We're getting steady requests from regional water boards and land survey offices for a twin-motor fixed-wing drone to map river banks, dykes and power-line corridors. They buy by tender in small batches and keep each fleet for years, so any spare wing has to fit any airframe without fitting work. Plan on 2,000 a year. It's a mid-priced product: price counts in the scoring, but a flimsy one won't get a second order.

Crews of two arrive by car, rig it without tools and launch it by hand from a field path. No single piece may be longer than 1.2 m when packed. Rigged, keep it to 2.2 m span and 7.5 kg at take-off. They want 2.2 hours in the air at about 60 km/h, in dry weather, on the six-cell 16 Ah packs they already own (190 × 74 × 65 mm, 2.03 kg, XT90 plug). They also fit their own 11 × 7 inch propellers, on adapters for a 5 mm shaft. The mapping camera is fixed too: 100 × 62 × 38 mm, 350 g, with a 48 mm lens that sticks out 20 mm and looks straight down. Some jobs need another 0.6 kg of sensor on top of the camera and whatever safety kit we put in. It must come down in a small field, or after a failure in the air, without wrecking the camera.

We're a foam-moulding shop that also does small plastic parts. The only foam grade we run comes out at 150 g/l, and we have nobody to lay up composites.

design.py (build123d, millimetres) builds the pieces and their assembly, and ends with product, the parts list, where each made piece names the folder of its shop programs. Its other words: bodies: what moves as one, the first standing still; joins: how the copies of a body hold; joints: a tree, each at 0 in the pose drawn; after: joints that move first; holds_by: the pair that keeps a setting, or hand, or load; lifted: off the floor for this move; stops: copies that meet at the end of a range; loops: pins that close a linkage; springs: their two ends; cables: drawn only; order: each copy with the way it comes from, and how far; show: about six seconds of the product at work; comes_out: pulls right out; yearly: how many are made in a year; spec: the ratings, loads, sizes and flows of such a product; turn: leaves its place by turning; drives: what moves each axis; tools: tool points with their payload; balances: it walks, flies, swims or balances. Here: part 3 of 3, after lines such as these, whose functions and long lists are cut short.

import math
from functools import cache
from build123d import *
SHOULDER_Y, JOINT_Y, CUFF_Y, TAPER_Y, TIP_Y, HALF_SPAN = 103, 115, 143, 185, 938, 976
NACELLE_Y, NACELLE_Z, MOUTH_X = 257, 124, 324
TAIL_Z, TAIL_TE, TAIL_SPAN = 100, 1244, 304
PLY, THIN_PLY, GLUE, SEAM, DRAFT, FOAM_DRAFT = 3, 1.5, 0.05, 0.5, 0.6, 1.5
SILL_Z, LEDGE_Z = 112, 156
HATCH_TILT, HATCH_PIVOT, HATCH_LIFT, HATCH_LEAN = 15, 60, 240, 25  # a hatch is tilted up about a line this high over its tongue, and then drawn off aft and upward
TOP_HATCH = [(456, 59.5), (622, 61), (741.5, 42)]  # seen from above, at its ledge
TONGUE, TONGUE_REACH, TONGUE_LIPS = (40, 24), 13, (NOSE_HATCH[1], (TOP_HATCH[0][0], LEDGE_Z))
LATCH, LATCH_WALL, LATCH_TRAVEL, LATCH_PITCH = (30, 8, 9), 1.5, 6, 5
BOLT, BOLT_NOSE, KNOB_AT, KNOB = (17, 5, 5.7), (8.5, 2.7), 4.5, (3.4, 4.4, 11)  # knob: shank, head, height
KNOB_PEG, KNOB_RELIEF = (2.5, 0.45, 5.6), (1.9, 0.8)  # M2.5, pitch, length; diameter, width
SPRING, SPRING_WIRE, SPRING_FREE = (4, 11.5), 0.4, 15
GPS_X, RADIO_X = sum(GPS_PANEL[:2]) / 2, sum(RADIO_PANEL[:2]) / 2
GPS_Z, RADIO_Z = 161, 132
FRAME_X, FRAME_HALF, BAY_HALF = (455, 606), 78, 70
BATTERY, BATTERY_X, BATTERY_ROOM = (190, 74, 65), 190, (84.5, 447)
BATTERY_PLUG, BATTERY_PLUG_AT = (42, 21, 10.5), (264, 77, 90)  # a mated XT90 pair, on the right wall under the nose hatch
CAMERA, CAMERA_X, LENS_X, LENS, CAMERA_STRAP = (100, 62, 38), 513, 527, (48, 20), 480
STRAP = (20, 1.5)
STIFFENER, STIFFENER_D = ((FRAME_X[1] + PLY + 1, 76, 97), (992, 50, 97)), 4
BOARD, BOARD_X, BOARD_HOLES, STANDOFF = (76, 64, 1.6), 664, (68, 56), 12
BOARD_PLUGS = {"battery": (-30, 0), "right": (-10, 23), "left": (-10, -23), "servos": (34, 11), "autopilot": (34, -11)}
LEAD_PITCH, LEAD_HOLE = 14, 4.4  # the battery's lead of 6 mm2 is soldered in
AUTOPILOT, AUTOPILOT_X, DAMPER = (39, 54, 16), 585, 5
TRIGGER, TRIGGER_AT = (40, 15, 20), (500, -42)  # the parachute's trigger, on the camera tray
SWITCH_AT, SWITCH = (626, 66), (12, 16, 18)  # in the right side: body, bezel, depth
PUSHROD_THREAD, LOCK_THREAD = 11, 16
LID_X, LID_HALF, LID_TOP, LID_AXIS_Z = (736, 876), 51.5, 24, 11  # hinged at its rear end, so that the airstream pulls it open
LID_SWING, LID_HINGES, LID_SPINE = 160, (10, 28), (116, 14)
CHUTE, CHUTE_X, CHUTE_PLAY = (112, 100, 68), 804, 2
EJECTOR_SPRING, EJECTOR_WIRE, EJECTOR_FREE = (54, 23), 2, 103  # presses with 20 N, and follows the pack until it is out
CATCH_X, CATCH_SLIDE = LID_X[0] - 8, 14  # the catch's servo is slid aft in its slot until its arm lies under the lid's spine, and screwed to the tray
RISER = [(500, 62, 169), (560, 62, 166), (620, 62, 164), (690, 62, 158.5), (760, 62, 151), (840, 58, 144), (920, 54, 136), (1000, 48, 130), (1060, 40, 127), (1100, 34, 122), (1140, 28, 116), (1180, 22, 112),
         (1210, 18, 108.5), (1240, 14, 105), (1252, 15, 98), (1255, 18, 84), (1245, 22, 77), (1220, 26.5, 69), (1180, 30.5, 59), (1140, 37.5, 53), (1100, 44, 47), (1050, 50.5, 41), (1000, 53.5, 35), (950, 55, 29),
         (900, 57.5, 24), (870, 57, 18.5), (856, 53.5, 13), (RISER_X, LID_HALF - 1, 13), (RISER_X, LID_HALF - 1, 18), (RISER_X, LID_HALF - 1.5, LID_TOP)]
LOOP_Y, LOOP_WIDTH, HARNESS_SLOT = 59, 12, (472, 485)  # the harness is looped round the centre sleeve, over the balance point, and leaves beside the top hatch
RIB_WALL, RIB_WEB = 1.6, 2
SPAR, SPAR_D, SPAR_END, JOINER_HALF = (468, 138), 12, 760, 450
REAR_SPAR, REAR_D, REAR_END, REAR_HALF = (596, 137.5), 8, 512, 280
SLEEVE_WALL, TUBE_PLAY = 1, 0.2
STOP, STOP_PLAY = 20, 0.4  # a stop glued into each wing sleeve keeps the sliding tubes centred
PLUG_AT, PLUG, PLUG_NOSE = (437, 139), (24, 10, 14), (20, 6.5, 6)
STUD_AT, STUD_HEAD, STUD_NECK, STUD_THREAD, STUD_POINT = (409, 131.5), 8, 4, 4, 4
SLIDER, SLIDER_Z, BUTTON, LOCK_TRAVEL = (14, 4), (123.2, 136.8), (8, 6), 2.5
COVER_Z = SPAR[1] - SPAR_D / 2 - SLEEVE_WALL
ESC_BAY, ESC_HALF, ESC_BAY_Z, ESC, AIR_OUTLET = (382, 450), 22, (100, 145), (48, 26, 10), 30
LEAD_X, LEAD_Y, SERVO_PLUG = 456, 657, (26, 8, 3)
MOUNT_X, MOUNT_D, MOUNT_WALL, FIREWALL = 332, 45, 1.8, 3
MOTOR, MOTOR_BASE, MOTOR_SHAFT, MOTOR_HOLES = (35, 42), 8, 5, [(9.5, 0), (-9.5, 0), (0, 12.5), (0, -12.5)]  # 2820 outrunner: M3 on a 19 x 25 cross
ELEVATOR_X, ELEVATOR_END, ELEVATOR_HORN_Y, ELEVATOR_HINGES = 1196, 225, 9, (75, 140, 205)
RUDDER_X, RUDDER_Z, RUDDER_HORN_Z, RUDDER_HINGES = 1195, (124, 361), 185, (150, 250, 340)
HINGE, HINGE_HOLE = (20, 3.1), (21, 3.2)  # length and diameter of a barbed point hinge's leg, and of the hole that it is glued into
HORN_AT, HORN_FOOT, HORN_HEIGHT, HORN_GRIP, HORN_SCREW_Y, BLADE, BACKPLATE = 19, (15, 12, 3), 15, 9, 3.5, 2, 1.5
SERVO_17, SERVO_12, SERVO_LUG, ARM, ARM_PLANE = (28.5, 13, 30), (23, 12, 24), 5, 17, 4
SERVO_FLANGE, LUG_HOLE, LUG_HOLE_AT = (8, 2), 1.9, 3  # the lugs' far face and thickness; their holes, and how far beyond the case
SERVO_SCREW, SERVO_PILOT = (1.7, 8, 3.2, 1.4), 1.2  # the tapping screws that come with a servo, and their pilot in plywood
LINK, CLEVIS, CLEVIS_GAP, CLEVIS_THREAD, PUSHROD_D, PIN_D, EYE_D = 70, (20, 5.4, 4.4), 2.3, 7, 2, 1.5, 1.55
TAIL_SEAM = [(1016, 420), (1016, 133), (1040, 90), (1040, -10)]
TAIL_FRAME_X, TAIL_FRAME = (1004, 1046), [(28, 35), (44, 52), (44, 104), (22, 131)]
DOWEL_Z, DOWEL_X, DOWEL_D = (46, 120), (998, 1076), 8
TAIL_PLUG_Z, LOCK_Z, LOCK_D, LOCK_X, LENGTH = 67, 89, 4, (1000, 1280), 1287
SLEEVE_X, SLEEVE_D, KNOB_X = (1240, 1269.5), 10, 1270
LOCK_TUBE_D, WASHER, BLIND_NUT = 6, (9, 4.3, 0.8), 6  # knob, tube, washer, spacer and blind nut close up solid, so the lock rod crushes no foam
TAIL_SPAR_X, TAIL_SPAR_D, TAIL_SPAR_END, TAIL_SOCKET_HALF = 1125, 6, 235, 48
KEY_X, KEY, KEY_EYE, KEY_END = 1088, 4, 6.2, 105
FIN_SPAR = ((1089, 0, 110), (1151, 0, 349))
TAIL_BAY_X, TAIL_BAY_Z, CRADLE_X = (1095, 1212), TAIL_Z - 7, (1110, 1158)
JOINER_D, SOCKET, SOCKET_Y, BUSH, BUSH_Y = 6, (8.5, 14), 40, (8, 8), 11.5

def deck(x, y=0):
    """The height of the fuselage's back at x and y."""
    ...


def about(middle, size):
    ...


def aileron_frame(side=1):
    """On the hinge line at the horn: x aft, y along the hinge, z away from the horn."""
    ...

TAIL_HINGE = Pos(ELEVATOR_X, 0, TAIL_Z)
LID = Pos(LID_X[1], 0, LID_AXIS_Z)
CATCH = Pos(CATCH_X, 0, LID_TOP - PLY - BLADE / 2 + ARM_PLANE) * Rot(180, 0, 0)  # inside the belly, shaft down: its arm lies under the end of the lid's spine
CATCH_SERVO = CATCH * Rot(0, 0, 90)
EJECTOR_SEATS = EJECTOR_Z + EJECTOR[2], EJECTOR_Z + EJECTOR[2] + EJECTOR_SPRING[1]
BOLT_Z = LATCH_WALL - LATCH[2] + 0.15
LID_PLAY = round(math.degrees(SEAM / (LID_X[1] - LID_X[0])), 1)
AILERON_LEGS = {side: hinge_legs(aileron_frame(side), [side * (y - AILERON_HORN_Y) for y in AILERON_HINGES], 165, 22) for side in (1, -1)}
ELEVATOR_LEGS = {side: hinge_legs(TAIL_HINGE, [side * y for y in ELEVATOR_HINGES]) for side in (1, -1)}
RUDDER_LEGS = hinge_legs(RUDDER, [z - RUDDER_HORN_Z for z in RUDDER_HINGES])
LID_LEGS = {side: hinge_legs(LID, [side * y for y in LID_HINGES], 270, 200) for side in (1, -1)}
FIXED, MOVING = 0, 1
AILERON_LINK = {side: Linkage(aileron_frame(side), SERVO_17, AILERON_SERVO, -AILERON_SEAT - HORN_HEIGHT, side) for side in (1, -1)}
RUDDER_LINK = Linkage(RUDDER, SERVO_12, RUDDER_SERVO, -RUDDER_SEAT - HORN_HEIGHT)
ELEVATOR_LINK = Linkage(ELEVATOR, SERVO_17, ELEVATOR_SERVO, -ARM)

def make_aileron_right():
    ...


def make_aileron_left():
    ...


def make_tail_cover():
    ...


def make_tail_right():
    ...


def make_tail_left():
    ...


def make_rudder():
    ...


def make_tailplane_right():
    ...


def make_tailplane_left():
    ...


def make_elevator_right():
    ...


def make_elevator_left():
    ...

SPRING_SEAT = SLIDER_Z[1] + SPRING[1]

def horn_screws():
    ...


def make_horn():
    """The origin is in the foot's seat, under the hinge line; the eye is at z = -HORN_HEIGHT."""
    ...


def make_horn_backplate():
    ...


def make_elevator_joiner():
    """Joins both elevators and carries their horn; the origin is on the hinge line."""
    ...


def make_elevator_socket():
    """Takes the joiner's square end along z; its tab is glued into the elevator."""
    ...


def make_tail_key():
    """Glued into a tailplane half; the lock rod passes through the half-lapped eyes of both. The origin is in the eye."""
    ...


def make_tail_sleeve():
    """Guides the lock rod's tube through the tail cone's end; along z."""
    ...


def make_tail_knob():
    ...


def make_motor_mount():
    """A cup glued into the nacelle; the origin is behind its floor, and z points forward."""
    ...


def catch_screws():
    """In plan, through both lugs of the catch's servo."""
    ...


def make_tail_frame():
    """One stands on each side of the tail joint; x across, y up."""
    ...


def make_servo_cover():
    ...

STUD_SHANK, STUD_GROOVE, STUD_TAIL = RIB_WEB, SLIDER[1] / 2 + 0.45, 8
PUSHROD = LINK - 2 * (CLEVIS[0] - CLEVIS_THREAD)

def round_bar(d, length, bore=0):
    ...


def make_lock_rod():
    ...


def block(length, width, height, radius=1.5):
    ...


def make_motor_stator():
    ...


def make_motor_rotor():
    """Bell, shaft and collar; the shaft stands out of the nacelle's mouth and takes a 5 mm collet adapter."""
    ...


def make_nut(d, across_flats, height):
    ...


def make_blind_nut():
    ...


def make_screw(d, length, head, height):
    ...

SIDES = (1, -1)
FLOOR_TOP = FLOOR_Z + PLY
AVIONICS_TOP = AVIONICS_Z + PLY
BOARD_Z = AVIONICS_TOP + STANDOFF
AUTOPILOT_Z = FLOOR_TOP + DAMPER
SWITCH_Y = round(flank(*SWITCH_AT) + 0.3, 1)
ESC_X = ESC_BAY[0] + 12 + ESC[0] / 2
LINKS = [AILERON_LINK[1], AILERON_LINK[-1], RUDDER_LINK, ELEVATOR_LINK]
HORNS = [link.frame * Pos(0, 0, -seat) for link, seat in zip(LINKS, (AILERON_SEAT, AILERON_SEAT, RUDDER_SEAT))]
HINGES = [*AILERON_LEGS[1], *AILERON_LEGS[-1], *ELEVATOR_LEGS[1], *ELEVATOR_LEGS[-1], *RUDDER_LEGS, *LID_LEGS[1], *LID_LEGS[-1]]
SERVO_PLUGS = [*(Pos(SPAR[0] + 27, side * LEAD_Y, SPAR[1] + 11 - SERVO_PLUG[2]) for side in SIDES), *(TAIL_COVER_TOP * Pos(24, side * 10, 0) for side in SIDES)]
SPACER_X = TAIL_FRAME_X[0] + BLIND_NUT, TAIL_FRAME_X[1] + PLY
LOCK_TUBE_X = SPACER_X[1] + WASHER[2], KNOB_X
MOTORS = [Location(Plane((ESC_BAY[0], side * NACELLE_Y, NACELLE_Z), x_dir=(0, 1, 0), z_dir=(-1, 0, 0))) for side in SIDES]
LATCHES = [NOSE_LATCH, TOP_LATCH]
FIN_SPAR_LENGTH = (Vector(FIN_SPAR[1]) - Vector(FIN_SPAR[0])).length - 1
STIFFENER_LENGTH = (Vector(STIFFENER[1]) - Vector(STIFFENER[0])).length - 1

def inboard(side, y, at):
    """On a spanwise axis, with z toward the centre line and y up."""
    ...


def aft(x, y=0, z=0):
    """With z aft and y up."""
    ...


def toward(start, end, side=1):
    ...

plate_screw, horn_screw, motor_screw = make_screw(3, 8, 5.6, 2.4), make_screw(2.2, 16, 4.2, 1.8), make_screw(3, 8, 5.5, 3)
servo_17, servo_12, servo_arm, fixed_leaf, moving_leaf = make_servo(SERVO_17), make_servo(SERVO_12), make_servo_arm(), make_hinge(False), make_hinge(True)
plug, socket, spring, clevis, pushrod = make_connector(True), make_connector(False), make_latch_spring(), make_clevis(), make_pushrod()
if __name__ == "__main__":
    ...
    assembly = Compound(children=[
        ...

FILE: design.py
        *[inboard(side, REAR_END, REAR_SPAR) * round_bar(REAR_D + 2 * SLEEVE_WALL, REAR_END - JOINT_Y, REAR_D + 0.15) for side in SIDES],  # Rear sleeve
        *[inboard(side, JOINER_HALF + STOP_PLAY + STOP, SPAR) * round_bar(SPAR_D, STOP, SPAR_D - 3) for side in SIDES],  # Spar stop
        *[inboard(side, REAR_HALF + STOP_PLAY + STOP, REAR_SPAR) * round_bar(REAR_D, STOP, REAR_D - 2) for side in SIDES],  # Rear stop
        *[place * make_motor_mount() for place in MOTORS],  # Motor mount
        *[place * Pos(0, 0, FIREWALL) * make_motor_stator() for place in MOTORS],  # Motor stator
        *[place * Pos(0, 0, FIREWALL) * make_motor_rotor() for place in MOTORS],  # Motor rotor
        *[place * Pos(*at) * Rot(180, 0, 0) * motor_screw for place in MOTORS for at in MOTOR_HOLES],  # Motor screw with thread lock
        *[Pos(ESC_X, side * NACELLE_Y, ESC_BAY_Z[1] - ESC[2]) * block(*ESC) for side in SIDES],  # Speed controller
        Location() * make_aileron_right(),  # Aileron right-1
        Location() * make_aileron_left(),  # Aileron left-1
        # tail
        Location() * make_tail_right(),  # Tail right-1
        Location() * make_tail_left(),  # Tail left-1
        Location() * make_tail_cover(),  # Tail cover-1
        Location() * make_rudder(),  # Rudder-1
        Location() * make_tailplane_right(),  # Tailplane right-1
        Location() * make_tailplane_left(),  # Tailplane left-1
        Location() * make_elevator_right(),  # Elevator right-1
        Location() * make_elevator_left(),  # Elevator left-1
        *[aft(x) * make_tail_frame() for x in TAIL_FRAME_X],  # Tail frame
        *[aft(DOWEL_X[0], 0, z) * round_bar(DOWEL_D, DOWEL_X[1] - DOWEL_X[0], DOWEL_D - 2) for z in DOWEL_Z],  # Tail dowel
        toward(*FIN_SPAR) * round_bar(TAIL_SPAR_D, FIN_SPAR_LENGTH, TAIL_SPAR_D - 2),  # Fin spar-1
        inboard(1, TAIL_SOCKET_HALF, (TAIL_SPAR_X, TAIL_Z)) * round_bar(TAIL_SPAR_D + 2 * SLEEVE_WALL, 2 * TAIL_SOCKET_HALF, TAIL_SPAR_D + 0.1),  # Tailplane sleeve-1
        *[inboard(side, TAIL_SPAR_END, (TAIL_SPAR_X, TAIL_Z)) * round_bar(TAIL_SPAR_D, TAIL_SPAR_END - 1, TAIL_SPAR_D - 2) for side in SIDES],  # Tailplane spar
        *[Pos(KEY_X, 0, LOCK_Z) * Rot(0, 0, turn) * make_tail_key() for turn in (0, 180)],  # Tail key
        TAIL_HINGE * make_elevator_joiner(),  # Elevator joiner-1
        *[Location(Plane((ELEVATOR_X, side * SOCKET_Y, TAIL_Z), x_dir=(1, 0, 0), z_dir=(0, side, 0))) * make_elevator_socket() for side in SIDES],  # Elevator socket
        *[inboard(side, BUSH_Y + BUSH[1], (ELEVATOR_X, TAIL_Z)) * round_bar(*BUSH, JOINER_D + 0.03) for side in SIDES],  # Elevator bush
        aft(TAIL_FRAME_X[0], 0, LOCK_Z) * make_blind_nut(),  # Blind nut-1
        aft(LOCK_X[0], 0, LOCK_Z) * make_lock_rod(),  # Lock rod-1
        aft(SPACER_X[0], 0, LOCK_Z) * round_bar(LOCK_TUBE_D, SPACER_X[1] - SPACER_X[0], LOCK_D + 0.1),  # Tail spacer-1
        aft(SPACER_X[1], 0, LOCK_Z) * round_bar(WASHER[0], WASHER[2], WASHER[1]),  # Tail washer-1
        aft(LOCK_TUBE_X[0], 0, LOCK_Z) * round_bar(LOCK_TUBE_D, LOCK_TUBE_X[1] - LOCK_TUBE_X[0], LOCK_D + 0.1),  # Lock tube-1
        aft(SLEEVE_X[0], 0, LOCK_Z) * make_tail_sleeve(),  # Tail sleeve-1
        aft(KNOB_X, 0, LOCK_Z) * make_tail_knob(),  # Tail knob-1
        # servos and linkages: ailerons, rudder, elevator, parachute
        *[link.servo * servo_17 for link in LINKS if link.case == SERVO_17],  # Servo 17 g
        *[link.arm * servo_arm for link in LINKS if link.case == SERVO_17],  # Servo output 17 g
        *[place * servo_12 for place in (RUDDER_LINK.servo, CATCH_SERVO)],  # Servo 12 g
        *[place * servo_arm for place in (RUDDER_LINK.arm, CATCH)],  # Servo output 12 g
        *[Pos(x, y, AVIONICS_TOP + SERVO_FLANGE[1]) * make_screw(*SERVO_SCREW) for x, y in catch_screws()],  # Servo screw
        *[link.cover * make_servo_cover() for link in LINKS[:3]],  # Servo cover
        *[place * block(*SERVO_PLUG, 0.5) for place in SERVO_PLUGS],  # Servo connector
        *[place * make_horn() for place in HORNS],  # Horn
        *[place * Pos(0, 0, HORN_GRIP) * make_horn_backplate() for place in HORNS],  # Horn backplate
        *[place * Pos(*at, HORN_GRIP + BACKPLATE) * horn_screw for place in HORNS for at in horn_screws()],  # Horn screw
        *[link.ends[0] * aft(CLEVIS[0] - CLEVIS_THREAD) * pushrod for link in LINKS],  # Pushrod
        *[end * clevis for link in LINKS for end in link.ends],  # Clevis
        *[end * aft(CLEVIS[0]) * make_nut(PUSHROD_D, 4, 1.6) for link in LINKS for end in link.ends],  # Clevis nut
        *[legs[FIXED] * fixed_leaf for legs in HINGES],  # Hinge fixed leaf
        *[legs[MOVING] * moving_leaf for legs in HINGES],  # Hinge moving leaf
    ])


# ================================================================ product
def copies(name, *numbers):
    return [f"{name}-{n}" for n in numbers]


def point(place, *offset):
    return [round(v, 3) for v in (place * Pos(*(offset or (0, 0, 0)))).position]


def way(place, *direction):
    return [round(b - a, 5) for a, b in zip(place.position, (place * Pos(*direction)).position)]


def made(name, material, finish, **more):
    return {name: {"folder": name.lower().replace(" ", "_"), "material": material, "finish": finish, **more}}


def bought(name, what, finish, material, grams, **more):
    return {name: {"bought": what, "finish": finish, "material": material, "grams": grams, **more}}


def carbon(name, d, bore, length):
    what = f"carbon fibre tube {d} x {bore} x {length:.0f}" if bore else f"carbon fibre rod {d} x {length:.0f}"
    return bought(name, what, "black plastic", "carbon fibre", round(math.pi / 4 * (d * d - bore * bore) * length * 0.00155, 1))


def thread(male, d, pitch, start, end):
    return {"male": male, "d": d, "pitch": pitch, "from": start, "to": end}


def glued(base, *others):
    return [[other, base, "glue"] for other in others]


def put(names, direction=None, travel=0, **more):
    step = {"put": [names] if isinstance(names, str) else names, **more}
    return {**step, "from": list(direction), "travel": travel} if direction else step


def group(name, *steps):
    return {"group": name, "steps": list(steps)}


def lead(body, d, colour, *points):
    """A cable through points, leaving each along the mean direction of the legs before and after it."""
    ways = [(Vector(points[min(k + 1, len(points) - 1)]) - Vector(p)).normalized() if k == 0 else (Vector(p) - Vector(points[k - 1])).normalized() if k == len(points) - 1
            else ((Vector(points[k + 1]) - Vector(p)).normalized() + (Vector(p) - Vector(points[k - 1])).normalized()).normalized() for k, p in enumerate(points)]
    return {"d": d, "finish": f"{colour} rubber", "through": [[body, list(p), [round(v, 3) for v in w]] for p, w in zip(points, ways)]}


def servo_lead(body, spread, *points, signals=("orange",)):
    """Ground, supply and signals side by side."""
    return [lead(body, 1.2, colour, *(tuple(Vector(p) + Vector(spread) * k) for p in points)) for k, colour in enumerate(("brown", "red", *signals), -1)]


FOAM, GREY, BLACK, WHITE = "#eeebe2 plastic", "#6b6d72 plastic", "black plastic", "white plastic"
ABOVE, BELOW, AHEAD, BEHIND, RIGHT, LEFT = (0, 0, 1), (0, 0, -1), (-1, 0, 0), (1, 0, 0), (0, 1, 0), (0, -1, 0)
HANDS = [(1, 1, "right"), (2, -1, "left")]
SHELLS, TAILS = ["Fuselage right-1", "Fuselage left-1"], ["Tail right-1", "Tail left-1"]
SERVO_17_NAME = "17 g digital metal-gear servo with potentiometer and arm, 4.8 to 6 V, 0.34 N m"
SERVO_12_NAME = "12 g digital metal-gear servo with potentiometer and arm, 4.8 to 6 V, 0.22 N m"
MOTOR_NAME = "brushless outrunner motor 2820, 595 rpm/V, 22.2 V, 20 A, 440 W, 5 mm shaft 33 mm beyond the bell"
CONNECTOR_NAME = "blind-mate connector, 2 x 40 A and 4 signal contacts"
HINGE_NAME = "barbed nylon point hinge 3 x 40"
# name, body that carries it, servo, its output, range of the surface
CONTROLS = [("right aileron", "right wing", "Servo 17 g-1", "Servo output 17 g-1", [-22, 28]), ("left aileron", "left wing", "Servo 17 g-2", "Servo output 17 g-2", [-22, 28]),
            ("rudder", "fuselage", "Servo 12 g-1", "Servo output 12 g-1", [-25, 25]), ("elevator", "fuselage", "Servo 17 g-3", "Servo output 17 g-3", [-20, 20])]

HATCH_WAY = way(Rot(0, HATCH_LEAN, 0), 0, 0, 1)
HATCH_PIVOTS = [[x, 0, z + PLY + HATCH_PIVOT] for x, z in TONGUE_LIPS]


def horn_set(n):
    return [f"Horn-{n}", f"Horn backplate-{n}", *copies("Horn screw", 2 * n - 1, 2 * n)]


def leaves(leg, hinges):
    """The fixed or the moving leaves of these hinges."""
    return copies(f"Hinge {('fixed', 'moving')[leg]} leaf", *(k for k, legs in enumerate(HINGES, 1) if any(legs is other for other in hinges)))


def pulled(hinges, leg):
    """The way that a leg leaves its hole."""
    return way(hinges[0][leg], -1, 0, 0)


def hinge_step(hinges):
    """The hinges are glued into the moving surface first."""
    return put([*leaves(FIXED, hinges), *leaves(MOVING, hinges)], pulled(hinges, MOVING), HINGE_HOLE[0] + 5)


def horn_steps(n):
    down, up = way(HORNS[n - 1], 0, 0, -1), way(HORNS[n - 1], 0, 0, 1)
    return [put(f"Horn-{n}", down, 30), put(f"Horn backplate-{n}", up, 20), put(copies("Horn screw", 2 * n - 1, 2 * n), up, 25)]


def pushrod_steps(n):
    """Both clevises are screwed on to length, and snapped over arm and horn; they unclip for trimming."""
    link = LINKS[n - 1]
    return [group(f"link {n}", put(f"Pushrod-{n}"), *(put(f"{part}-{2 * n - 1 + k}", way(end, -1, 0, 0), 14) for part in ("Clevis nut", "Clevis") for k, end in enumerate(link.ends))),
            put(f"@link {n}", way(link.frame, 0, 0, -1), 60)]


def hatch_steps(n, name, pivot):
    """The tongue goes under its lip and the hatch is swung down. Its latch is then hooked in at the strike plate, which lines it up, and glued."""
    latch, tilt = LATCHES[n - 1], 16
    return [put(f"@{name} hatch", HATCH_WAY, HATCH_LIFT, turn={"at": HATCH_PIVOTS[n - 1], "axis": LEFT, "angle": HATCH_TILT}), latch_steps(n),
            put(f"@latch {n}", way(latch * Rot(0, tilt, 0), -1, 0, 0), 45, turn={"at": point(latch, *pivot), "axis": way(latch, 0, 1, 0), "angle": tilt})]


def latch_steps(n):
    out, up = way(LATCHES[n - 1], 1, 0, 0), way(LATCHES[n - 1], 0, 0, 1)
    return group(f"latch {n}", put(f"Latch housing-{n}"), put(f"Latch spring-{n}", out, 35), put(f"Latch bolt-{n}", out, 25), put(f"Latch knob-{n}", up, 15))


def fuselage_rib_steps(n, side, hand):
    inward = (0, -side, 0)
    return [group(f"{hand} root", put(f"Fuselage rib {hand}-1"), put(f"Lock slider-{n}", inward, 20), put(f"Latch spring-{n + 2}", inward, 20), put(f"Lock cover-{n}", inward, 20), put(f"Socket-{n}", inward, 25)),
            put(f"@{hand} root", (0, side, 0), 30)]


def wing_steps(n, side, hand):
    inward, outward, frame = (0, -side, 0), (0, side, 0), aileron_frame(side)
    return [group(f"{hand} motor", put(f"Motor mount-{n}"), put([f"Motor stator-{n}", f"Motor rotor-{n}"], AHEAD, 70), put(copies("Motor screw with thread lock", *range(4 * n - 3, 4 * n + 1)), BEHIND, 20)),
            group(f"{hand} rib", put(f"Wing rib {hand}-1"), put(f"Lock stud-{n}", inward, 20), put(f"Stud nut-{n}", outward, 35), put(f"Plug-{n}", inward, 25)),
            group(f"{hand} aileron", put(f"Aileron {hand}-1"), *horn_steps(n), hinge_step(AILERON_LEGS[side])),
            *(group(f"{hand} {name.lower()} sleeve", put(f"{name} sleeve-{n}"), put(f"{name} stop-{n}", outward, end - half + 5)) for name, end, half in (("Spar", SPAR_END, JOINER_HALF), ("Rear", REAR_END, REAR_HALF))),
            group(f"{hand} wing", put(f"Wing {hand}-1"), put(f"@{hand} spar sleeve", BELOW, 80), put(f"@{hand} rear sleeve", BELOW, 80), put([f"Speed controller-{n}", f"Servo connector-{n}"], BELOW, 80),
                  put(f"@{hand} motor", AHEAD, 80), put(f"@{hand} rib", inward, 40),
                  put([f"Servo 17 g-{n}", f"Servo output 17 g-{n}"], way(frame, 0, 0, -1), 30), put(f"Servo cover-{n}", BELOW, 15), put(f"Spar cover {hand}-1", BELOW, 70), put(f"Nacelle cover-{n}", BELOW, 50),
                  put(f"@{hand} aileron", pulled(AILERON_LEGS[side], FIXED), 120), *pushrod_steps(n)),
            put(f"@{hand} wing", outward, JOINER_HALF - JOINT_Y + 10, aside={f"Lock slider-{n}": [0, 0, LOCK_TRAVEL]})]


def tailplane_steps(n, side, hand):
    return [group(f"{hand} elevator", put(f"Elevator {hand}-1"), put(f"Elevator socket-{n}", BELOW, 15), hinge_step(ELEVATOR_LEGS[side])),
            group(f"{hand} tailplane", put(f"Tailplane {hand}-1"), put([f"Tailplane spar-{n}", f"Tail key-{n}"], BELOW, 30), put(f"@{hand} elevator", BEHIND, 80)),
            put(f"@{hand} tailplane", (0, side, 0), 90)]


def on_board(name, dx=0, dy=0, up=0):
    return BOARD_X + BOARD_PLUGS[name][0] + dx, BOARD_PLUGS[name][1] + dy, BOARD_Z + BOARD[2] + up


def on_autopilot(dx, y, up=0):
    return AUTOPILOT_X + dx, y, AUTOPILOT_Z + AUTOPILOT[2] + up


def plug_end(n, end, beyond=0):
    """The front (-1) or rear (1) end of a servo connector."""
    return tuple(point(SERVO_PLUGS[n - 1], end * (SERVO_PLUG[0] / 2 + beyond), 0, SERVO_PLUG[2] / 2))


def wing_cables(n, side, hand):
    """From the board and the autopilot to the root socket, and from the root plug to controller, motor and servo."""
    (x, z), socket_y, plug_y, esc_y, body = PLUG_AT, side * (JOINT_Y - PLUG[2]), side * (JOINT_Y + PLUG[2]), side * (NACELLE_Y - ESC[1] / 2), f"{hand} wing"
    (esc_front, esc_rear), esc_z, way_z = about(ESC_X, ESC[0]), ESC_BAY_Z[1] - ESC[2] / 2, COVER_Z + 3
    outboard = [*((LEAD_X - 2, side * y, way_z) for y in (NACELLE_Y + 30, NACELLE_Y + 60, LEAD_Y - 40, LEAD_Y - 8)), (LEAD_X + 1, side * LEAD_Y, SPAR[1] + 4), (SPAR[0], side * LEAD_Y, SPAR[1] + 9), plug_end(n, -1)]
    beside = [[tuple(Vector(p) + Vector(1, -side, 0) * k) for p in outboard] for k in (-1, 0, 1)]
    return [*(lead("fuselage", 3.5, colour, on_board(hand, dx), on_board(hand, dx, 0, 30), (FRAME_X[1], side * 50, 100 + dx / 1.8), (530, side * 58, 104 + dx / 1.8), (FRAME_X[0], side * 48, 108 + dx / 1.8),
                   (x + dx - 3, side * 50, 128), (x + dx - 3, side * 68, z), (x + dx - 3, side * 82, z), (x + dx - 3, socket_y, z)) for dx, colour in ((-3.6, "red"), (3.6, "black"))),
            lead("fuselage", 2, "orange", on_autopilot(-4, side * 20), on_autopilot(-4, side * 20, 22), (550, side * 44, 94), (FRAME_X[0] + 12, side * 42, 116), (x + 8, side * 50, 130), (x + 7, side * 66, z), (x + 7, socket_y, z)),
            *(lead(body, d, colour, (x + dx, plug_y, z), (x + dx, esc_y, z)) for dx, d, colour in ((-8, 3.5, "red"), (-3, 3.5, "black"), (2, 1.6, "orange"))),
            *(lead(body, 3.2, colour, (esc_front, side * NACELLE_Y + 0.8 * dy, esc_z - 3), (ESC_BAY[0] + 3, side * NACELLE_Y + dy, NACELLE_Z + dz + 1), (ESC_BAY[0] - FIREWALL, side * NACELLE_Y + dy, NACELLE_Z + dz))
              for dy, dz, colour in ((-7, 7, "black"), (7, 7, "red"), (14, 6, "yellow"))),
            # the aileron's servo: supply from the controller's regulator, signal from the root plug
            *(lead(body, 1.2, colour, (esc_rear, side * (NACELLE_Y + dy), esc_z - 3), (LEAD_X - 5, side * (NACELLE_Y + dy + 8), way_z + 1), *run) for dy, colour, run in zip((2, 0), ("brown", "red"), beside)),
            lead(body, 1.2, "orange", (x + 9, plug_y, z - 3), (x + 10, side * (CUFF_Y + 6), way_z), (LEAD_X - 1, side * (CUFF_Y + 30), way_z), (LEAD_X, side * NACELLE_Y, way_z), *beside[2]),
            *servo_lead(body, (0, 1.3, 0), plug_end(n, 1), plug_end(n, 1, 4), tuple(point(AILERON_LINK[side].servo, 8, -side * SERVO_17[1] / 2, 4 - SERVO_17[2])))]


def harness():
    """Webbing 12 x 1.2 of 4 kN, taped to the skin: two legs from the loops, and a riser that passes over the right tailplane and round the tail's end to the pack.
    The canopy strips it off, and the aeroplane hangs level, belly down. The right leg is as long as the left, and its slack is folded up"""
    def leg(side):
        return (SPAR[0], side * LOOP_Y, SPAR[1] + SPAR_D / 2 + SLEEVE_WALL + STRAP[1]), (slot, side * (LOOP_Y + 1.4), LEDGE_Z + 2), (slot, side * (LOOP_Y + 1.4), 170)
    slot, front, fork = sum(HARNESS_SLOT) / 2, TOP_HATCH[0][0], RISER[0]
    over_the_back = [(x, y, deck(x, y) + 2) for x, y in ((front + 5, -53), *((front, y) for y in (-38, -20, 0, 20, 38)), (front + 5, 53))]
    return [lead("fuselage", 1.2, "white", *points) for points in ((*leg(-1), *over_the_back, (slot, LOOP_Y + 2, 171), fork), (*leg(1), fork), RISER)]


def rearward(y):
    """A lead's way from the autopilot, over the board and the parachute bay."""
    return on_autopilot(12, y), on_autopilot(12, y, 20), (640, y, 100), (750, y, 134), (CHUTE_X + 24, y, 135), (848, y, 119), (875, y, 114)


product = {
    "name": "Twin-motor fixed-wing FPV and mapping drone airframe, 1952 mm span",
    "yearly": 2000,
    "balances": True,
    "pieces": {
        **{k: v for name in ("Fuselage right", "Fuselage left", "Nose hatch", "Top hatch", "Parachute lid", "Ejector plate", "Wing right", "Wing left", "Spar cover right", "Spar cover left", "Nacelle cover", "Aileron right", "Aileron left",
                             "Tail right", "Tail left", "Tail cover", "Rudder", "Tailplane right", "Tailplane left", "Elevator right", "Elevator left") for k, v in made(name, "foam", FOAM).items()},
        **{k: v for name in ("Fuselage rib right", "Fuselage rib left", "Wing rib right", "Wing rib left", "GPS panel", "Radio panel") for k, v in made(name, "ASA", GREY).items()},
        **{k: v for name in ("Latch housing", "Motor mount", "Elevator joiner", "Elevator socket", "Tail key", "Tail sleeve") for k, v in made(name, "PA6-GF30", BLACK).items()},
        **made("Lock slider", "acetal (POM)", BLACK), **made("Latch bolt", "PA6-GF30", BLACK, threads=[thread(False, *KNOB_PEG[:2], [-KNOB_AT, 0, BOLT[2]], [-KNOB_AT, 0, 0])]),
        **made("Latch knob", "aluminium 7075-T6", "black anodised aluminium", threads=[thread(True, *KNOB_PEG[:2], [0, 0, -KNOB_PEG[2]], [0, 0, -KNOB_RELIEF[1]])]),
        **{k: v for name in ("Spar frame", "Side plate", "Battery floor", "Avionics tray", "Camera tray", "Tail frame", "Hatch tongue", "Lid spine", "Lock cover") for k, v in made(name, "plywood", "plywood").items()},
        **made("Strike plate", "aluminium 5052-H32", "aluminium"), **made("Horn", "PA6", WHITE), **made("Horn backplate", "PA6", WHITE), **made("Servo cover", "PET", WHITE),
        **made("Belly pad", "foam", "dark grey plastic"), **made("Autopilot damper", "foam", "dark grey plastic"),
        **made("Lock stud", "stainless steel 303", "stainless steel", threads=[thread(True, STUD_THREAD, 0.7, [0, 0, -STUD_TAIL], [0, 0, -1.5])]),
        **made("Latch spring", "stainless steel 304", "stainless steel"), **made("Ejector spring", "stainless steel 304", "stainless steel"),
        **made("Pushrod", "stainless steel 304", "stainless steel", threads=[thread(True, PUSHROD_D, 0.4, [0, 0, z], [0, 0, z + PUSHROD_THREAD]) for z in (0, PUSHROD - PUSHROD_THREAD)]),
        **made("Lock rod", "stainless steel 304", "stainless steel", threads=[thread(True, LOCK_D, 0.7, [0, 0, z], [0, 0, z + LOCK_THREAD]) for z in (0, LOCK_X[1] - LOCK_X[0] - LOCK_THREAD)]),
        **made("Tail knob", "PA6-GF30", BLACK, threads=[thread(False, LOCK_D, 0.7, [0, 0, 0], [0, 0, LOCK_X[1] - KNOB_X + 1])]),
        **made("Power board", "FR4", "green plastic"),
        # Sleeves carry their nominal bores; the sliding play of 0.1 to 0.15 is drawn in the sleeve
        **carbon("Joiner tube", SPAR_D, SPAR_D - 3, 2 * JOINER_HALF), **carbon("Rear tube", REAR_D, REAR_D - 2, 2 * REAR_HALF),
        **carbon("Spar sleeve", SPAR_D + 2, SPAR_D, SPAR_END - JOINT_Y), **carbon("Rear sleeve", REAR_D + 2, REAR_D, REAR_END - JOINT_Y), **carbon("Centre sleeve", SPAR_D + 2, SPAR_D, 2 * JOINT_Y),
        **carbon("Spar stop", SPAR_D, SPAR_D - 3, STOP), **carbon("Rear stop", REAR_D, REAR_D - 2, STOP),
        **carbon("Tail spacer", LOCK_TUBE_D, LOCK_D, SPACER_X[1] - SPACER_X[0]), **carbon("Lock tube", LOCK_TUBE_D, LOCK_D, LOCK_TUBE_X[1] - LOCK_TUBE_X[0]),
        **carbon("Stiffener", STIFFENER_D, 0, STIFFENER_LENGTH), **carbon("Tail dowel", DOWEL_D, DOWEL_D - 2, DOWEL_X[1] - DOWEL_X[0]), **carbon("Fin spar", TAIL_SPAR_D, TAIL_SPAR_D - 2, FIN_SPAR_LENGTH),
        **carbon("Tailplane sleeve", TAIL_SPAR_D + 2, TAIL_SPAR_D, 2 * TAIL_SOCKET_HALF), **carbon("Tailplane spar", TAIL_SPAR_D, TAIL_SPAR_D - 2, TAIL_SPAR_END - 1),
        # The airframe is delivered with open nacelles; the owner's 11 x 7 propellers go on the motor shafts with collet adapters.
        **bought("Motor stator", MOTOR_NAME, BLACK, "aluminium", 83, threads=[thread(False, 3, 0.5, [*at, 0], [*at, 6]) for at in MOTOR_HOLES]), **bought("Motor rotor", MOTOR_NAME, BLACK, "steel", 63),
        **bought("Speed controller", "sensorless brushless speed controller 40 A, 6S, with settable current limit and 5.5 V 3 A servo regulator", "blue plastic", "FR4", 40),
        **bought("Servo 17 g", SERVO_17_NAME, BLACK, "PA6", 15), **bought("Servo output 17 g", SERVO_17_NAME, WHITE, "PA6", 2),
        **bought("Servo 12 g", SERVO_12_NAME, BLACK, "PA6", 10), **bought("Servo output 12 g", SERVO_12_NAME, WHITE, "PA6", 2),
        **bought("Hinge fixed leaf", HINGE_NAME, WHITE, "PA6", 0.2), **bought("Hinge moving leaf", HINGE_NAME, WHITE, "PA6", 0.2),
        **bought("Clevis", "nylon snap clevis M2 with 1.5 pin", WHITE, "PA6", 0.4, flexible=True, threads=[thread(False, PUSHROD_D, 0.4, [8, 0, 0], [CLEVIS[0], 0, 0])]),
        **bought("Elevator bush", "nylon plain bush 6 x 8 x 8", WHITE, "PA6", 0.2),
        **bought("Socket", CONNECTOR_NAME, BLACK, "PA6", 5), **bought("Plug", CONNECTOR_NAME, BLACK, "PA6", 5),
        # These two are drawn mated, plug and socket in one
        **bought("Servo connector", "three-pin servo connector pair, 3 A", BLACK, "PA6", 1), **bought("Battery plug", "XT90 anti-spark connector pair, 90 A", "yellow plastic", "PA6", 15),
        **bought("Battery", "LiPo battery 6S 22.2 V 16 Ah with XT90 lead, balance lead, protection board and thermistor", "dark blue plastic", "PVC", 2030),
        **bought("Battery strap", "hook-and-loop strap 20 x 350 with a non-slip face", BLACK, "fabric", 6), **bought("Camera strap", "hook-and-loop strap 20 x 250", BLACK, "fabric", 5),
        **bought("Sensor strap", "hook-and-loop strap 20 x 350 with a non-slip face", BLACK, "fabric", 6),
        **bought("Camera", "24 MP mapping camera with its own cell and trigger input", BLACK, "PC", 350), **bought("Parachute", "parachute 3 m2, packed in its bag", "orange plastic", "fabric", 240),
        **bought("Autopilot", "autopilot module with inertial sensors, barometer and servo rail, 5 V 2 W", "dark grey plastic", "PC", 42), **bought("Arming switch", "arming push switch with lamp, 3.3 V", "red plastic", "PA6", 4),
        **bought("GPS receiver", "GNSS receiver module with compass, 5 V 0.3 W", BLACK, "FR4", 16), **bought("Telemetry radio", "telemetry radio module 433 MHz, 5 V 1 W", BLACK, "FR4", 16),
        **bought("RC receiver", "RC receiver module 2.4 GHz, 5 V 0.3 W", BLACK, "FR4", 8),
        **bought("Parachute loop", "sewn eye of polyester webbing 12 x 1.5, 4 kN", BLACK, "fabric", 1),
        **bought("Parachute trigger", "parachute trigger module with its own 300 mAh cell charged from 5 V, watchdog input and 5 V 1.5 A servo output", "orange plastic", "PC", 20),
        **bought("Standoff", "hexagon standoff M3 x 12", "aluminium", "aluminium", 0.6, threads=[thread(False, 3, 0.5, [0, 0, 0], [0, 0, STANDOFF])]),
        **bought("Blind nut", "self-locking blind nut M4", "zinc steel", "steel", 2.5, threads=[thread(False, LOCK_D, 0.7, [0, 0, -1], [0, 0, BLIND_NUT])]),
        "Board screw with thread lock": {"bought": "ISO7045 M3x8"}, "Motor screw with thread lock": {"bought": "ISO4762 M3x8"}, "Horn screw": {"bought": "TAPPING 2.2x16"},
        "Servo screw": {"bought": "TAPPING 1.7x8"}, "Clevis nut": {"bought": "ISO4032 M2"}, "Stud nut": {"bought": "ISO10511 M4"}, "Tail washer": {"bought": "ISO7089 M4"}},
    # Both wing tubes slide out once the wings are off. The tail and the tailplane halves pull off once the lock rod, whose knob is set with
    # thread lock, is unscrewed; the elevator spans both halves. All these are listed with the fuselage
    "bodies": {
        "fuselage": SHELLS,
        **{f"{hand} wing": [f"Wing {hand}-1", f"Wing rib {hand}-1", f"Spar cover {hand}-1", *copies("Motor screw with thread lock", *range(4 * n - 3, 4 * n + 1)), *leaves(FIXED, AILERON_LEGS[side]),
                            *(f"{name}-{n}" for name in ("Nacelle cover", "Spar sleeve", "Rear sleeve", "Spar stop", "Rear stop", "Motor mount", "Motor stator", "Speed controller", "Lock stud", "Stud nut", "Plug",
                                                         "Servo 17 g", "Servo cover", "Servo connector"))] for n, side, hand in HANDS},
        **{f"{hand} aileron": [f"Aileron {hand}-1", *horn_set(n), *leaves(MOVING, AILERON_LEGS[side])] for n, side, hand in HANDS},
        **{f"{hand} motor": [f"Motor rotor-{n}"] for n, _, hand in HANDS},
        **{f"{hand} wing lock": [f"Lock slider-{n}"] for n, _, hand in HANDS},
        "elevator": ["Elevator right-1", "Elevator left-1", "Elevator joiner-1", *copies("Elevator socket", 1, 2), *leaves(MOVING, ELEVATOR_LEGS[1] + ELEVATOR_LEGS[-1])],
        "rudder": ["Rudder-1", *horn_set(3), *leaves(MOVING, RUDDER_LEGS)],
        **{f"{name} servo": [output] for name, _, _, output, _ in CONTROLS},
        **{f"{name} pushrod": [f"Pushrod-{n}", *(copy for part in ("Clevis", "Clevis nut") for copy in copies(part, 2 * n - 1, 2 * n))] for n, (name, *_) in enumerate(CONTROLS, 1)},
        "nose hatch": ["Nose hatch-1", "Hatch tongue-1", "Strike plate-1"], "top hatch": ["Top hatch-1", "Hatch tongue-2", "Latch housing-2", "Latch spring-2"],
        "nose latch": ["Latch bolt-1", "Latch knob-1"], "top latch": ["Latch bolt-2", "Latch knob-2"],
        "parachute lid": ["Parachute lid-1", "Lid spine-1", *leaves(MOVING, LID_LEGS[1] + LID_LEGS[-1])], "parachute catch": ["Servo output 12 g-2"], "parachute": ["Parachute-1", "Ejector plate-1"]},
    # Nacelle, servo and tail covers, servo connectors, controllers, radios, GPS receiver, autopilot and parachute trigger are taped, and the servos in foam pockets tacked with hot glue: they peel off for service.
    "joins": [
        *glued(SHELLS[0], SHELLS[1], "Fuselage rib right-1", "Side plate-1", "Stiffener-1", *copies("Spar frame", 1, 2), "Battery floor-1", "Avionics tray-1", "Camera tray-1", "Tail frame-1", "Belly pad-1",
               "Latch housing-1", "Strike plate-2", "Arming switch-1", "Battery plug-1", "Ejector spring-1", "Socket-3", "GPS receiver-1", "Telemetry radio-1", "RC receiver-1", *leaves(FIXED, LID_LEGS[1])),
        *glued(SHELLS[1], "Fuselage rib left-1", "Strike plate-2", "Side plate-2", "Stiffener-2", *copies("Spar frame", 1, 2), "Battery floor-1", "Avionics tray-1", "Camera tray-1", "Tail frame-1", *leaves(FIXED, LID_LEGS[-1])),
        *glued("Centre sleeve-1", *SHELLS, *copies("Side plate", 1, 2), "Fuselage rib right-1", "Fuselage rib left-1", *copies("Parachute loop", 1, 2)),
        *glued("Camera tray-1", *copies("Spar frame", 1, 2), "Autopilot damper-1", "Parachute trigger-1"), *glued("Autopilot damper-1", "Autopilot-1"), *glued("Tail frame-1", "Blind nut-1"),
        *([panel, shell, "snap"] for panel in ("GPS panel-1", "Radio panel-1") for shell in SHELLS),
        *([strap, "Battery-1", "tie"] for strap in copies("Battery strap", 1, 2)), ["Camera strap-1", "Camera-1", "tie"], *glued("Battery floor-1", *copies("Battery strap", 1, 2), "Sensor strap-1"),
        *glued("Nose hatch-1", "Hatch tongue-1", "Strike plate-1"), *glued("Top hatch-1", "Hatch tongue-2", "Latch housing-2"),
        *glued("Parachute lid-1", "Lid spine-1", *leaves(MOVING, LID_LEGS[1] + LID_LEGS[-1])), *glued("Parachute-1", "Ejector plate-1"),
        *(join for n in (1, 2) for join in glued(f"Spar frame-{n}", *copies("Side plate", 1, 2))),
        *(join for n, side, hand in HANDS for join in (
            *glued(f"Fuselage rib {hand}-1", f"Lock cover-{n}", f"Socket-{n}"), *glued(f"Wing rib {hand}-1", f"Plug-{n}", f"Spar sleeve-{n}", f"Rear sleeve-{n}"),
            *glued(f"Spar sleeve-{n}", f"Spar stop-{n}"), *glued(f"Rear sleeve-{n}", f"Rear stop-{n}"),
            *glued(f"Wing {hand}-1", f"Wing rib {hand}-1", f"Spar cover {hand}-1", *leaves(FIXED, AILERON_LEGS[side]),
                   *(f"{name}-{n}" for name in ("Nacelle cover", "Spar sleeve", "Rear sleeve", "Motor mount", "Speed controller", "Servo 17 g", "Servo cover", "Servo connector"))),
            *glued(f"Aileron {hand}-1", *horn_set(n)[:2], *leaves(MOVING, AILERON_LEGS[side])),
            *glued(f"Tailplane {hand}-1", f"Tailplane spar-{n}", f"Tail key-{n}", *leaves(FIXED, ELEVATOR_LEGS[side])),
            *glued(f"Elevator {hand}-1", f"Elevator socket-{n}", *leaves(MOVING, ELEVATOR_LEGS[side])), *glued(f"Tail {hand}-1", f"Elevator bush-{n}", *leaves(FIXED, RUDDER_LEGS)))),
        *glued(TAILS[0], TAILS[1], "Tail frame-2", *copies("Tail dowel", 1, 2), "Fin spar-1", "Tailplane sleeve-1", "Tail sleeve-1", "Plug-3", "Servo 12 g-1", "Servo cover-3", "Tail cover-1"),
        *glued(TAILS[1], "Tail frame-2", "Fin spar-1", "Tailplane sleeve-1", "Servo 17 g-3"), *glued("Tail cover-1", *copies("Servo connector", 3, 4)),
        *glued("Tail frame-2", "Tail spacer-1", "Tail washer-1"), *glued("Lock rod-1", "Lock tube-1"), *glued("Rudder-1", *horn_set(3)[:2], *leaves(MOVING, RUDDER_LEGS))],
    "joints": [
        *(joint for n, side, hand in HANDS for joint in (
            {"name": f"{hand} wing lock", "type": "slide", "on": "fuselage", "moves": f"{hand} wing lock", "at": [STUD_AT[0], side * (JOINT_Y - 4), STUD_AT[1]], "axis": ABOVE, "range": [0, LOCK_TRAVEL]},
            {"name": f"{hand} wing", "type": "slide", "on": "fuselage", "moves": f"{hand} wing", "at": [SPAR[0], side * JOINT_Y, SPAR[1]], "axis": [0, side, 0], "range": [0, JOINER_HALF - JOINT_Y + 5],
             "comes_out": True, "after": {f"{hand} wing lock": LOCK_TRAVEL}, "holds_by": [f"Lock slider-{n}", f"Lock stud-{n}"]},
            {"name": f"{hand} motor", "type": "hinge", "on": f"{hand} wing", "moves": f"{hand} motor", "at": point(MOTORS[n - 1], 0, 0, MOTOR[1] / 2), "axis": [side, 0, 0]})),
        *(joint for link, (name, base, _, _, travel) in zip(LINKS, CONTROLS) for axis in [way(link.frame, 0, 1, 0)] for joint in (
            {"name": name, "type": "hinge", "on": base, "moves": name, "at": point(link.frame), "axis": axis, "range": travel},
            {"name": f"{name} servo", "type": "hinge", "on": base, "moves": f"{name} servo", "at": point(link.arm), "axis": axis},
            {"name": f"{name} pushrod", "type": "hinge", "on": f"{name} servo", "moves": f"{name} pushrod", "at": point(link.ends[0]), "axis": axis})),
        *({"name": f"{name} latch", "type": "slide", "on": base, "moves": f"{name} latch", "at": point(place, -KNOB_AT, 0, BOLT_Z + BOLT[2] / 2), "axis": way(place, -1, 0, 0), "range": [0, LATCH_TRAVEL]}
          for name, base, place in zip(("nose", "top"), ("fuselage", "top hatch"), LATCHES)),
        # Both hatches are latched; they tilt up until the tongue is out from under its lip, and lift right off
        *({"name": f"{name} hatch", "type": "turn-slide", "on": "fuselage", "moves": f"{name} hatch", "at": pivot, "axis": HATCH_WAY, "about": LEFT, "range": {"slide": [0, HATCH_LIFT], "turn": [0, HATCH_TILT]}, "comes_out": True,
           "after": {f"{name} latch": LATCH_TRAVEL, f"{name} hatch.turn": HATCH_TILT}, "holds_by": [f"Latch bolt-{n}", f"Strike plate-{n}"]} for n, name, pivot in zip((1, 2), ("nose", "top"), HATCH_PIVOTS)),
        {"name": "parachute catch", "type": "hinge", "on": "fuselage", "moves": "parachute catch", "at": point(CATCH), "axis": ABOVE, "range": [0, 90]},
        {"name": "parachute lid", "type": "hinge", "on": "fuselage", "moves": "parachute lid", "at": point(LID), "axis": LEFT, "range": [-LID_PLAY, LID_SWING], "after": {"parachute catch": 90}, "lifted": True,
         "holds_by": ["Servo output 12 g-2", "Lid spine-1"]},
        # The spring throws the pack against the lid and out of its well, in any attitude
        {"name": "parachute", "type": "slide", "on": "fuselage", "moves": "parachute", "at": [CHUTE_X, 0, LID_TOP], "axis": BELOW, "range": [0, EJECTOR_FREE - EJECTOR_SPRING[1]],
         "after": {"parachute catch": 90, "parachute lid": LID_SWING}, "comes_out": True, "lifted": True, "holds_by": ["Parachute lid-1", "Parachute-1"]}],
    "stops": [{"joint": "parachute lid", "at": -LID_PLAY, "between": ["Lid spine-1", "Fuselage right-1"]}],
    "loops": [{"between": [f"{name} pushrod", name], "at": point(link.ends[1]), "axis": way(link.frame, 0, 1, 0)} for link, (name, *_) in zip(LINKS, CONTROLS)],
    "springs": [*({"copy": f"Latch spring-{n}", "from": [base, point(place, -BOLT[0] - SPRING[1], 0, BOLT_Z + BOLT[2] / 2)], "to": [f"{name} latch", point(place, -BOLT[0], 0, BOLT_Z + BOLT[2] / 2)]}
                  for n, name, base, place in zip((1, 2), ("nose", "top"), ("fuselage", "top hatch"), LATCHES)),
                *({"copy": f"Latch spring-{n + 2}", "from": ["fuselage", [STUD_AT[0], y, SPRING_SEAT]], "to": [f"{hand} wing lock", [STUD_AT[0], y, SLIDER_Z[1]]]} for n, side, hand in HANDS for y in [side * (JOINT_Y - RIB_WEB - 2.15)]),
                {"copy": "Ejector spring-1", "from": ["parachute", [CHUTE_X, 0, EJECTOR_SEATS[0]]], "to": ["fuselage", [CHUTE_X, 0, EJECTOR_SEATS[1]]]}],
    "drives": [*({"joint": f"{hand} motor", "by": [f"Motor stator-{n}", f"Motor rotor-{n}"], "rated": 0.32, "peak": 0.5, "speed": 79200} for n, _, hand in HANDS),
               *({"joint": name, "by": [servo, output], "rated": rated, "peak": peak, "speed": speed}
                 for (name, _, servo, output, _), (rated, peak, speed) in zip(CONTROLS, ((0.2, 0.53, 290), (0.2, 0.53, 290), (0.1, 0.25, 430), (0.13, 0.34, 460)))),
               {"joint": "parachute catch", "by": ["Servo 12 g-2", "Servo output 12 g-2"], "rated": 0.08, "peak": 0.22, "speed": 500}],
    "tools": [{"on": "Camera-1", "at": [LENS_X, 0, FLOOR_TOP], "payload_kg": 0.6}],
    # Rails
    #   22.2 V, 40 A, and 62 A for the launch: battery > XT90 > shunts on the power board > a 40 A fuse for each wing > 40 A root contacts > 40 A controller > three phase leads to the motor
    #     Each controller is set to limit its motor to 31 A, the peak of 0.5 N m; after 10 s the autopilot holds both to their rated 20 A by the board's current reading
    #   5.5 V, 1.3 A with the servo stalled, in each wing: the controller's 3 A regulator > that wing's aileron servo
    #   5.3 V, 2.3 A with both servos stalled: 2 A fuse > the board's first 3 A regulator > the autopilot's servo rail > tail connector > elevator and rudder servos
    #   5 V, 1.1 A with the catch stalled: the parachute trigger's own cell > parachute servo
    #   5.3 V, 1 A while the trigger's cell charges: 2 A fuse > the board's second 3 A regulator, with the voltage and current readings > autopilot > GPS, telemetry radio, RC receiver, parachute trigger
    # Signals, all on the autopilot: throttle and aileron through each root connector, elevator and rudder through the tail connector, parachute trigger, camera trigger
    # Stop: the arming switch and the transmitter's throttle cut disarm both controllers; the battery plug, under the nose hatch, breaks all rails but the parachute trigger's
    #   The arming switch has three cores to the autopilot: 3.3 V (red), its contact (white) and its lamp (black)
    # Leads to the autopilot, radios, GPS, camera and controllers are drawn as one jacket round their cores, without their plugs
    "cables": [
        *(cable for k, colour in ((1, "red"), (-1, "black")) for (x, y, z), half in [(Vector(BATTERY_PLUG_AT) + Vector(0, -BATTERY_PLUG[2] / 2, 5.5 * k), BATTERY_PLUG[0] / 2)] for cable in (
            lead("fuselage", 5.5, colour, (BATTERY_X - 26, BATTERY[1] / 2, z - 12), (BATTERY_X - 2, 60, z - 7), (x - half - 20, y - 2, z), (x - half, y, z)),
            lead("fuselage", 5.5, colour, (x + half, y, z), (x + half + 20, y - 2, z), (FRAME_X[0], 54, 74 + 3 * k), (580, 46, 76 + 3 * k), on_board("battery", -12, 7 * k + 8, 34 + 3 * k), *(on_board("battery", 0, k * LEAD_PITCH / 2, up) for up in (14, 0))))),
        *(cable for hand in HANDS for cable in wing_cables(*hand)),
        *(lead("fuselage", 2, "red", on_board(name), on_board(name, 0, 0, 18), (BOARD_X + 10, side * 40, 62), (FRAME_X[1] + 10, side * 38, 60), on_autopilot(14, side * 22, 8), on_autopilot(14, side * 20))
          for name, side in (("servos", 1), ("autopilot", -1))),
        lead("fuselage", 2, "black", on_autopilot(-10, -10), on_autopilot(-10, -10, 24), (540, -40, 88), (470, -38, 96), (425, -14, 116), (GPS_X, 0, 138), (GPS_X, 0, GPS_Z)),
        *(lead("fuselage", 1.2, colour, on_autopilot(dx + 4, 24), on_autopilot(dx + 4, 25, 10), (FRAME_X[1] + 4 + dx, 42, SWITCH_AT[1]), *((SWITCH_AT[0] + dx, SWITCH_Y - SWITCH[2] - dy, SWITCH_AT[1]) for dy in (10, 0)))
          for dx, colour in ((-2, "red"), (0, "white"), (2, "black"))),
        lead("fuselage", 1.6, "black", on_autopilot(-12, 0), on_autopilot(-14, 0, 8), (CAMERA_X + CAMERA[0] / 2, 0, FLOOR_TOP + CAMERA[2] - 5)),
        *(lead("fuselage", 2, "black", *rearward(y), (RADIO_X + dx - 10, y, 115), (RADIO_X + dx, y, 124), (RADIO_X + dx, y, RADIO_Z)) for y, dx in ((-3, -8), (3, 9))),
        *servo_lead("fuselage", (0, 1.3, 0), *rearward(9), (940, 9, 104), (966, 4, 86), (986, 1, TAIL_PLUG_Z), (1000, 0, TAIL_PLUG_Z), (TAIL_SEAM[-1][0] - PLUG[2], 0, TAIL_PLUG_Z), signals=("orange", "yellow")),
        # autopilot > parachute trigger > catch
        lead("fuselage", 2, "black", on_autopilot(-12, -22), on_autopilot(-13, -26, 9), (556, -42, 52), (TRIGGER_AT[0] + TRIGGER[0] / 2, -39, 42)),
        *servo_lead("fuselage", (0, 1.3, 0), (TRIGGER_AT[0] + TRIGGER[0] / 2, -46, 35), (532, -46, 38), (560, -47, 58), (590, -32, 71), (BOARD_X, -6, 84), (CATCH_X - 6, -6, 66), tuple(point(CATCH, 0, 6, -SERVO_12[2]))),
        # tail connector > servo connectors on the tail cover > rudder and elevator servos
        *(cable for n, side, _ in HANDS for cable in servo_lead("fuselage", (0, 1.3, 0), *((x, side * 4, TAIL_PLUG_Z) for x in (TAIL_SEAM[-1][0] + PLUG[2], TAIL_BAY_X[0] - 2)), (TAIL_BAY_X[0] + 7, side * 7, 57), plug_end(n + 2, -1, 6), plug_end(n + 2, -1))),
        *servo_lead("fuselage", (0, 1.3, 0), plug_end(3, 1), plug_end(3, 1, 8), (1160, 2, 66), (1154, -5, 80), (1139, -5.5, 88), (1138, -5, 98), (1138, 0, 110), (1138, 0, 125), (1138, 0, RUDDER_HORN_Z - ARM_PLANE - SERVO_12[2])),
        *servo_lead("fuselage", (0, 1.3, 0), plug_end(4, 1), plug_end(4, 1, 4), tuple(point(ELEVATOR_LINK.servo, 20, SERVO_17[1] / 2, -16))),
        *harness()],
    "order": [
        group("power", put("Avionics tray-1"), put(copies("Standoff", 1, 2, 3, 4), ABOVE, 20), put(copies("Board screw with thread lock", 1, 2, 3, 4), BELOW, 15)),
        group("nut frame", put("Tail frame-1"), put("Blind nut-1", AHEAD, 15)),
        group("centre sleeve", put("Centre sleeve-1"), *(put(f"Parachute loop-{n}", (0, side, 0), JOINT_Y - LOOP_Y + LOOP_WIDTH) for n, side, _ in HANDS)),
        group("frames", put("Camera tray-1"), put("Spar frame-1", AHEAD, 15), put("Spar frame-2", BEHIND, 15)),
        put(SHELLS[0]), put(["Side plate-1", "Stiffener-1", "Battery plug-1"], LEFT, 100), put("@frames", LEFT, 100), put("Battery floor-1", LEFT, 90), put("@power", LEFT, 90),
        put("@centre sleeve", LEFT, 130), put("@nut frame", LEFT, 60), put(["Strike plate-2", "Socket-3", "Side plate-2"], LEFT, 50),
        group("left shell", put(SHELLS[1]), put("Stiffener-2", RIGHT, 100)), put("@left shell", LEFT, 130),
        *(step for hand in HANDS for step in fuselage_rib_steps(*hand)), put("Belly pad-1", BELOW, 15), put("Arming switch-1", RIGHT, 30),
        put(["GPS receiver-1", "Telemetry radio-1", "RC receiver-1"], ABOVE, 50), put(["GPS panel-1", "Radio panel-1"], ABOVE, 25),
        # board, autopilot, parachute trigger, catch and camera go in through the top hatch
        put("Power board-1", ABOVE, 160), put(copies("Board screw with thread lock", 5, 6, 7, 8), ABOVE, 15), put("Autopilot damper-1", ABOVE, 170), put("Autopilot-1", ABOVE, 170), put("Parachute trigger-1", ABOVE, 170),
        put("Camera-1", path=[[0, 0, 45], [22, 0, 0], [0, 0, 150]]), put("Camera strap-1", in_place="tied"),
        put("Ejector spring-1", BELOW, 130), group("pack", put("Parachute-1"), put("Ejector plate-1", ABOVE, 10)), put("@pack", BELOW, 115),
        group("lid", put("Parachute lid-1"), put("Lid spine-1", ABOVE, 15), hinge_step(LID_LEGS[1] + LID_LEGS[-1])), put("@lid", BELOW, 40),
        put(["Servo 12 g-2", "Servo output 12 g-2"], path=[[-CATCH_SLIDE, 0, 0], [0, 0, 180]]), put(copies("Servo screw", 1, 2), ABOVE, 30),
        put("Sensor strap-1", in_place="tied"), put("Battery-1", path=[[25, 0, 0], [0, 0, 170]]), put(copies("Battery strap", 1, 2), in_place="tied"),
        group("joiner", put("Elevator joiner-1"), *(put(f"Elevator bush-{n}", (0, side, 0), SOCKET_Y + 5) for n, side, _ in HANDS)),
        group("rudder", put("Rudder-1"), *horn_steps(3), hinge_step(RUDDER_LEGS)),
        group("tail frame", put("Tail frame-2"), put("Tail washer-1", BEHIND, 10), put("Tail spacer-1", AHEAD, 10)),
        group("tail cover", put("Tail cover-1"), put(copies("Servo connector", 3, 4), ABOVE, 10)),

        group("tail", put(TAILS[1]), put("@tail frame", RIGHT, 60), put([*copies("Tail dowel", 1, 2)], AHEAD, 90), put("Plug-3", AHEAD, 40), put(["Fin spar-1", "Tail sleeve-1", "Tailplane sleeve-1"], RIGHT, 60),
              put("@joiner", RIGHT, 70), put(TAILS[0], RIGHT, 70), put(["Servo 17 g-3", "Servo output 17 g-3"], BELOW, 60), *pushrod_steps(4), put("@tail cover", BELOW, 40),
              put(["Servo 12 g-1", "Servo output 12 g-1"], RIGHT, 30), put("Servo cover-3", RIGHT, 15), put("@rudder", BEHIND, 90), *pushrod_steps(3)),
        put("@tail", BEHIND, 60), *(step for hand in HANDS for step in tailplane_steps(*hand)),
        group("tail lock", put("Lock rod-1"), put("Lock tube-1", BEHIND, LOCK_X[1] - LOCK_TUBE_X[0] + 5), put("Tail knob-1", BEHIND, 20)), put("@tail lock", BEHIND, LOCK_X[1] - LOCK_X[0]),
        put(["Joiner tube-1", "Rear tube-1"], RIGHT, JOINER_HALF + JOINT_Y + 10), *(step for hand in HANDS for step in wing_steps(*hand)),
        group("nose hatch", put("Nose hatch-1"), put(["Hatch tongue-1", "Strike plate-1"], BELOW, 70)), *hatch_steps(1, "nose", (BOLT_NOSE[0] - 1, 0, BOLT_Z)),
        group("top hatch", put("Top hatch-1"), put("Hatch tongue-2", BELOW, 15)), *hatch_steps(2, "top", (BOLT_NOSE[0] - 4.7, 0, BOLT_Z + BOLT_NOSE[1]))],
    "show": [{"move": {"right motor": 1440, "left motor": 1440, "right aileron": -22, "left aileron": 28}, "seconds": 1},
             {"move": {"right motor": 2880, "left motor": 2880, "right aileron": 28, "left aileron": -22}, "seconds": 1},
             {"move": {"right motor": 4320, "left motor": 4320, "right aileron": 0, "left aileron": 0, "elevator": -20, "rudder": 25}, "seconds": 1},
             {"move": {"right motor": 5760, "left motor": 5760, "elevator": 20, "rudder": -25}, "seconds": 1},
             {"move": {"elevator": 0, "rudder": 0, "parachute catch": 90, "nose latch": LATCH_TRAVEL, "top latch": LATCH_TRAVEL}, "seconds": 0.5},
             {"move": {"parachute lid": LID_SWING, "nose hatch.turn": HATCH_TILT, "top hatch.turn": HATCH_TILT}, "seconds": 0.8},
             {"move": {"parachute": EJECTOR_FREE - EJECTOR_SPRING[1], "nose hatch.slide": HATCH_LIFT / 2, "top hatch.slide": HATCH_LIFT / 2}, "seconds": 0.8}],
    "spec": {"size": [LENGTH, 2 * HALF_SPAN, 394], "grams": 6500, "volts": 22.2, "watts": 130, "run_hours": 2.2, "use": "outdoor"}}
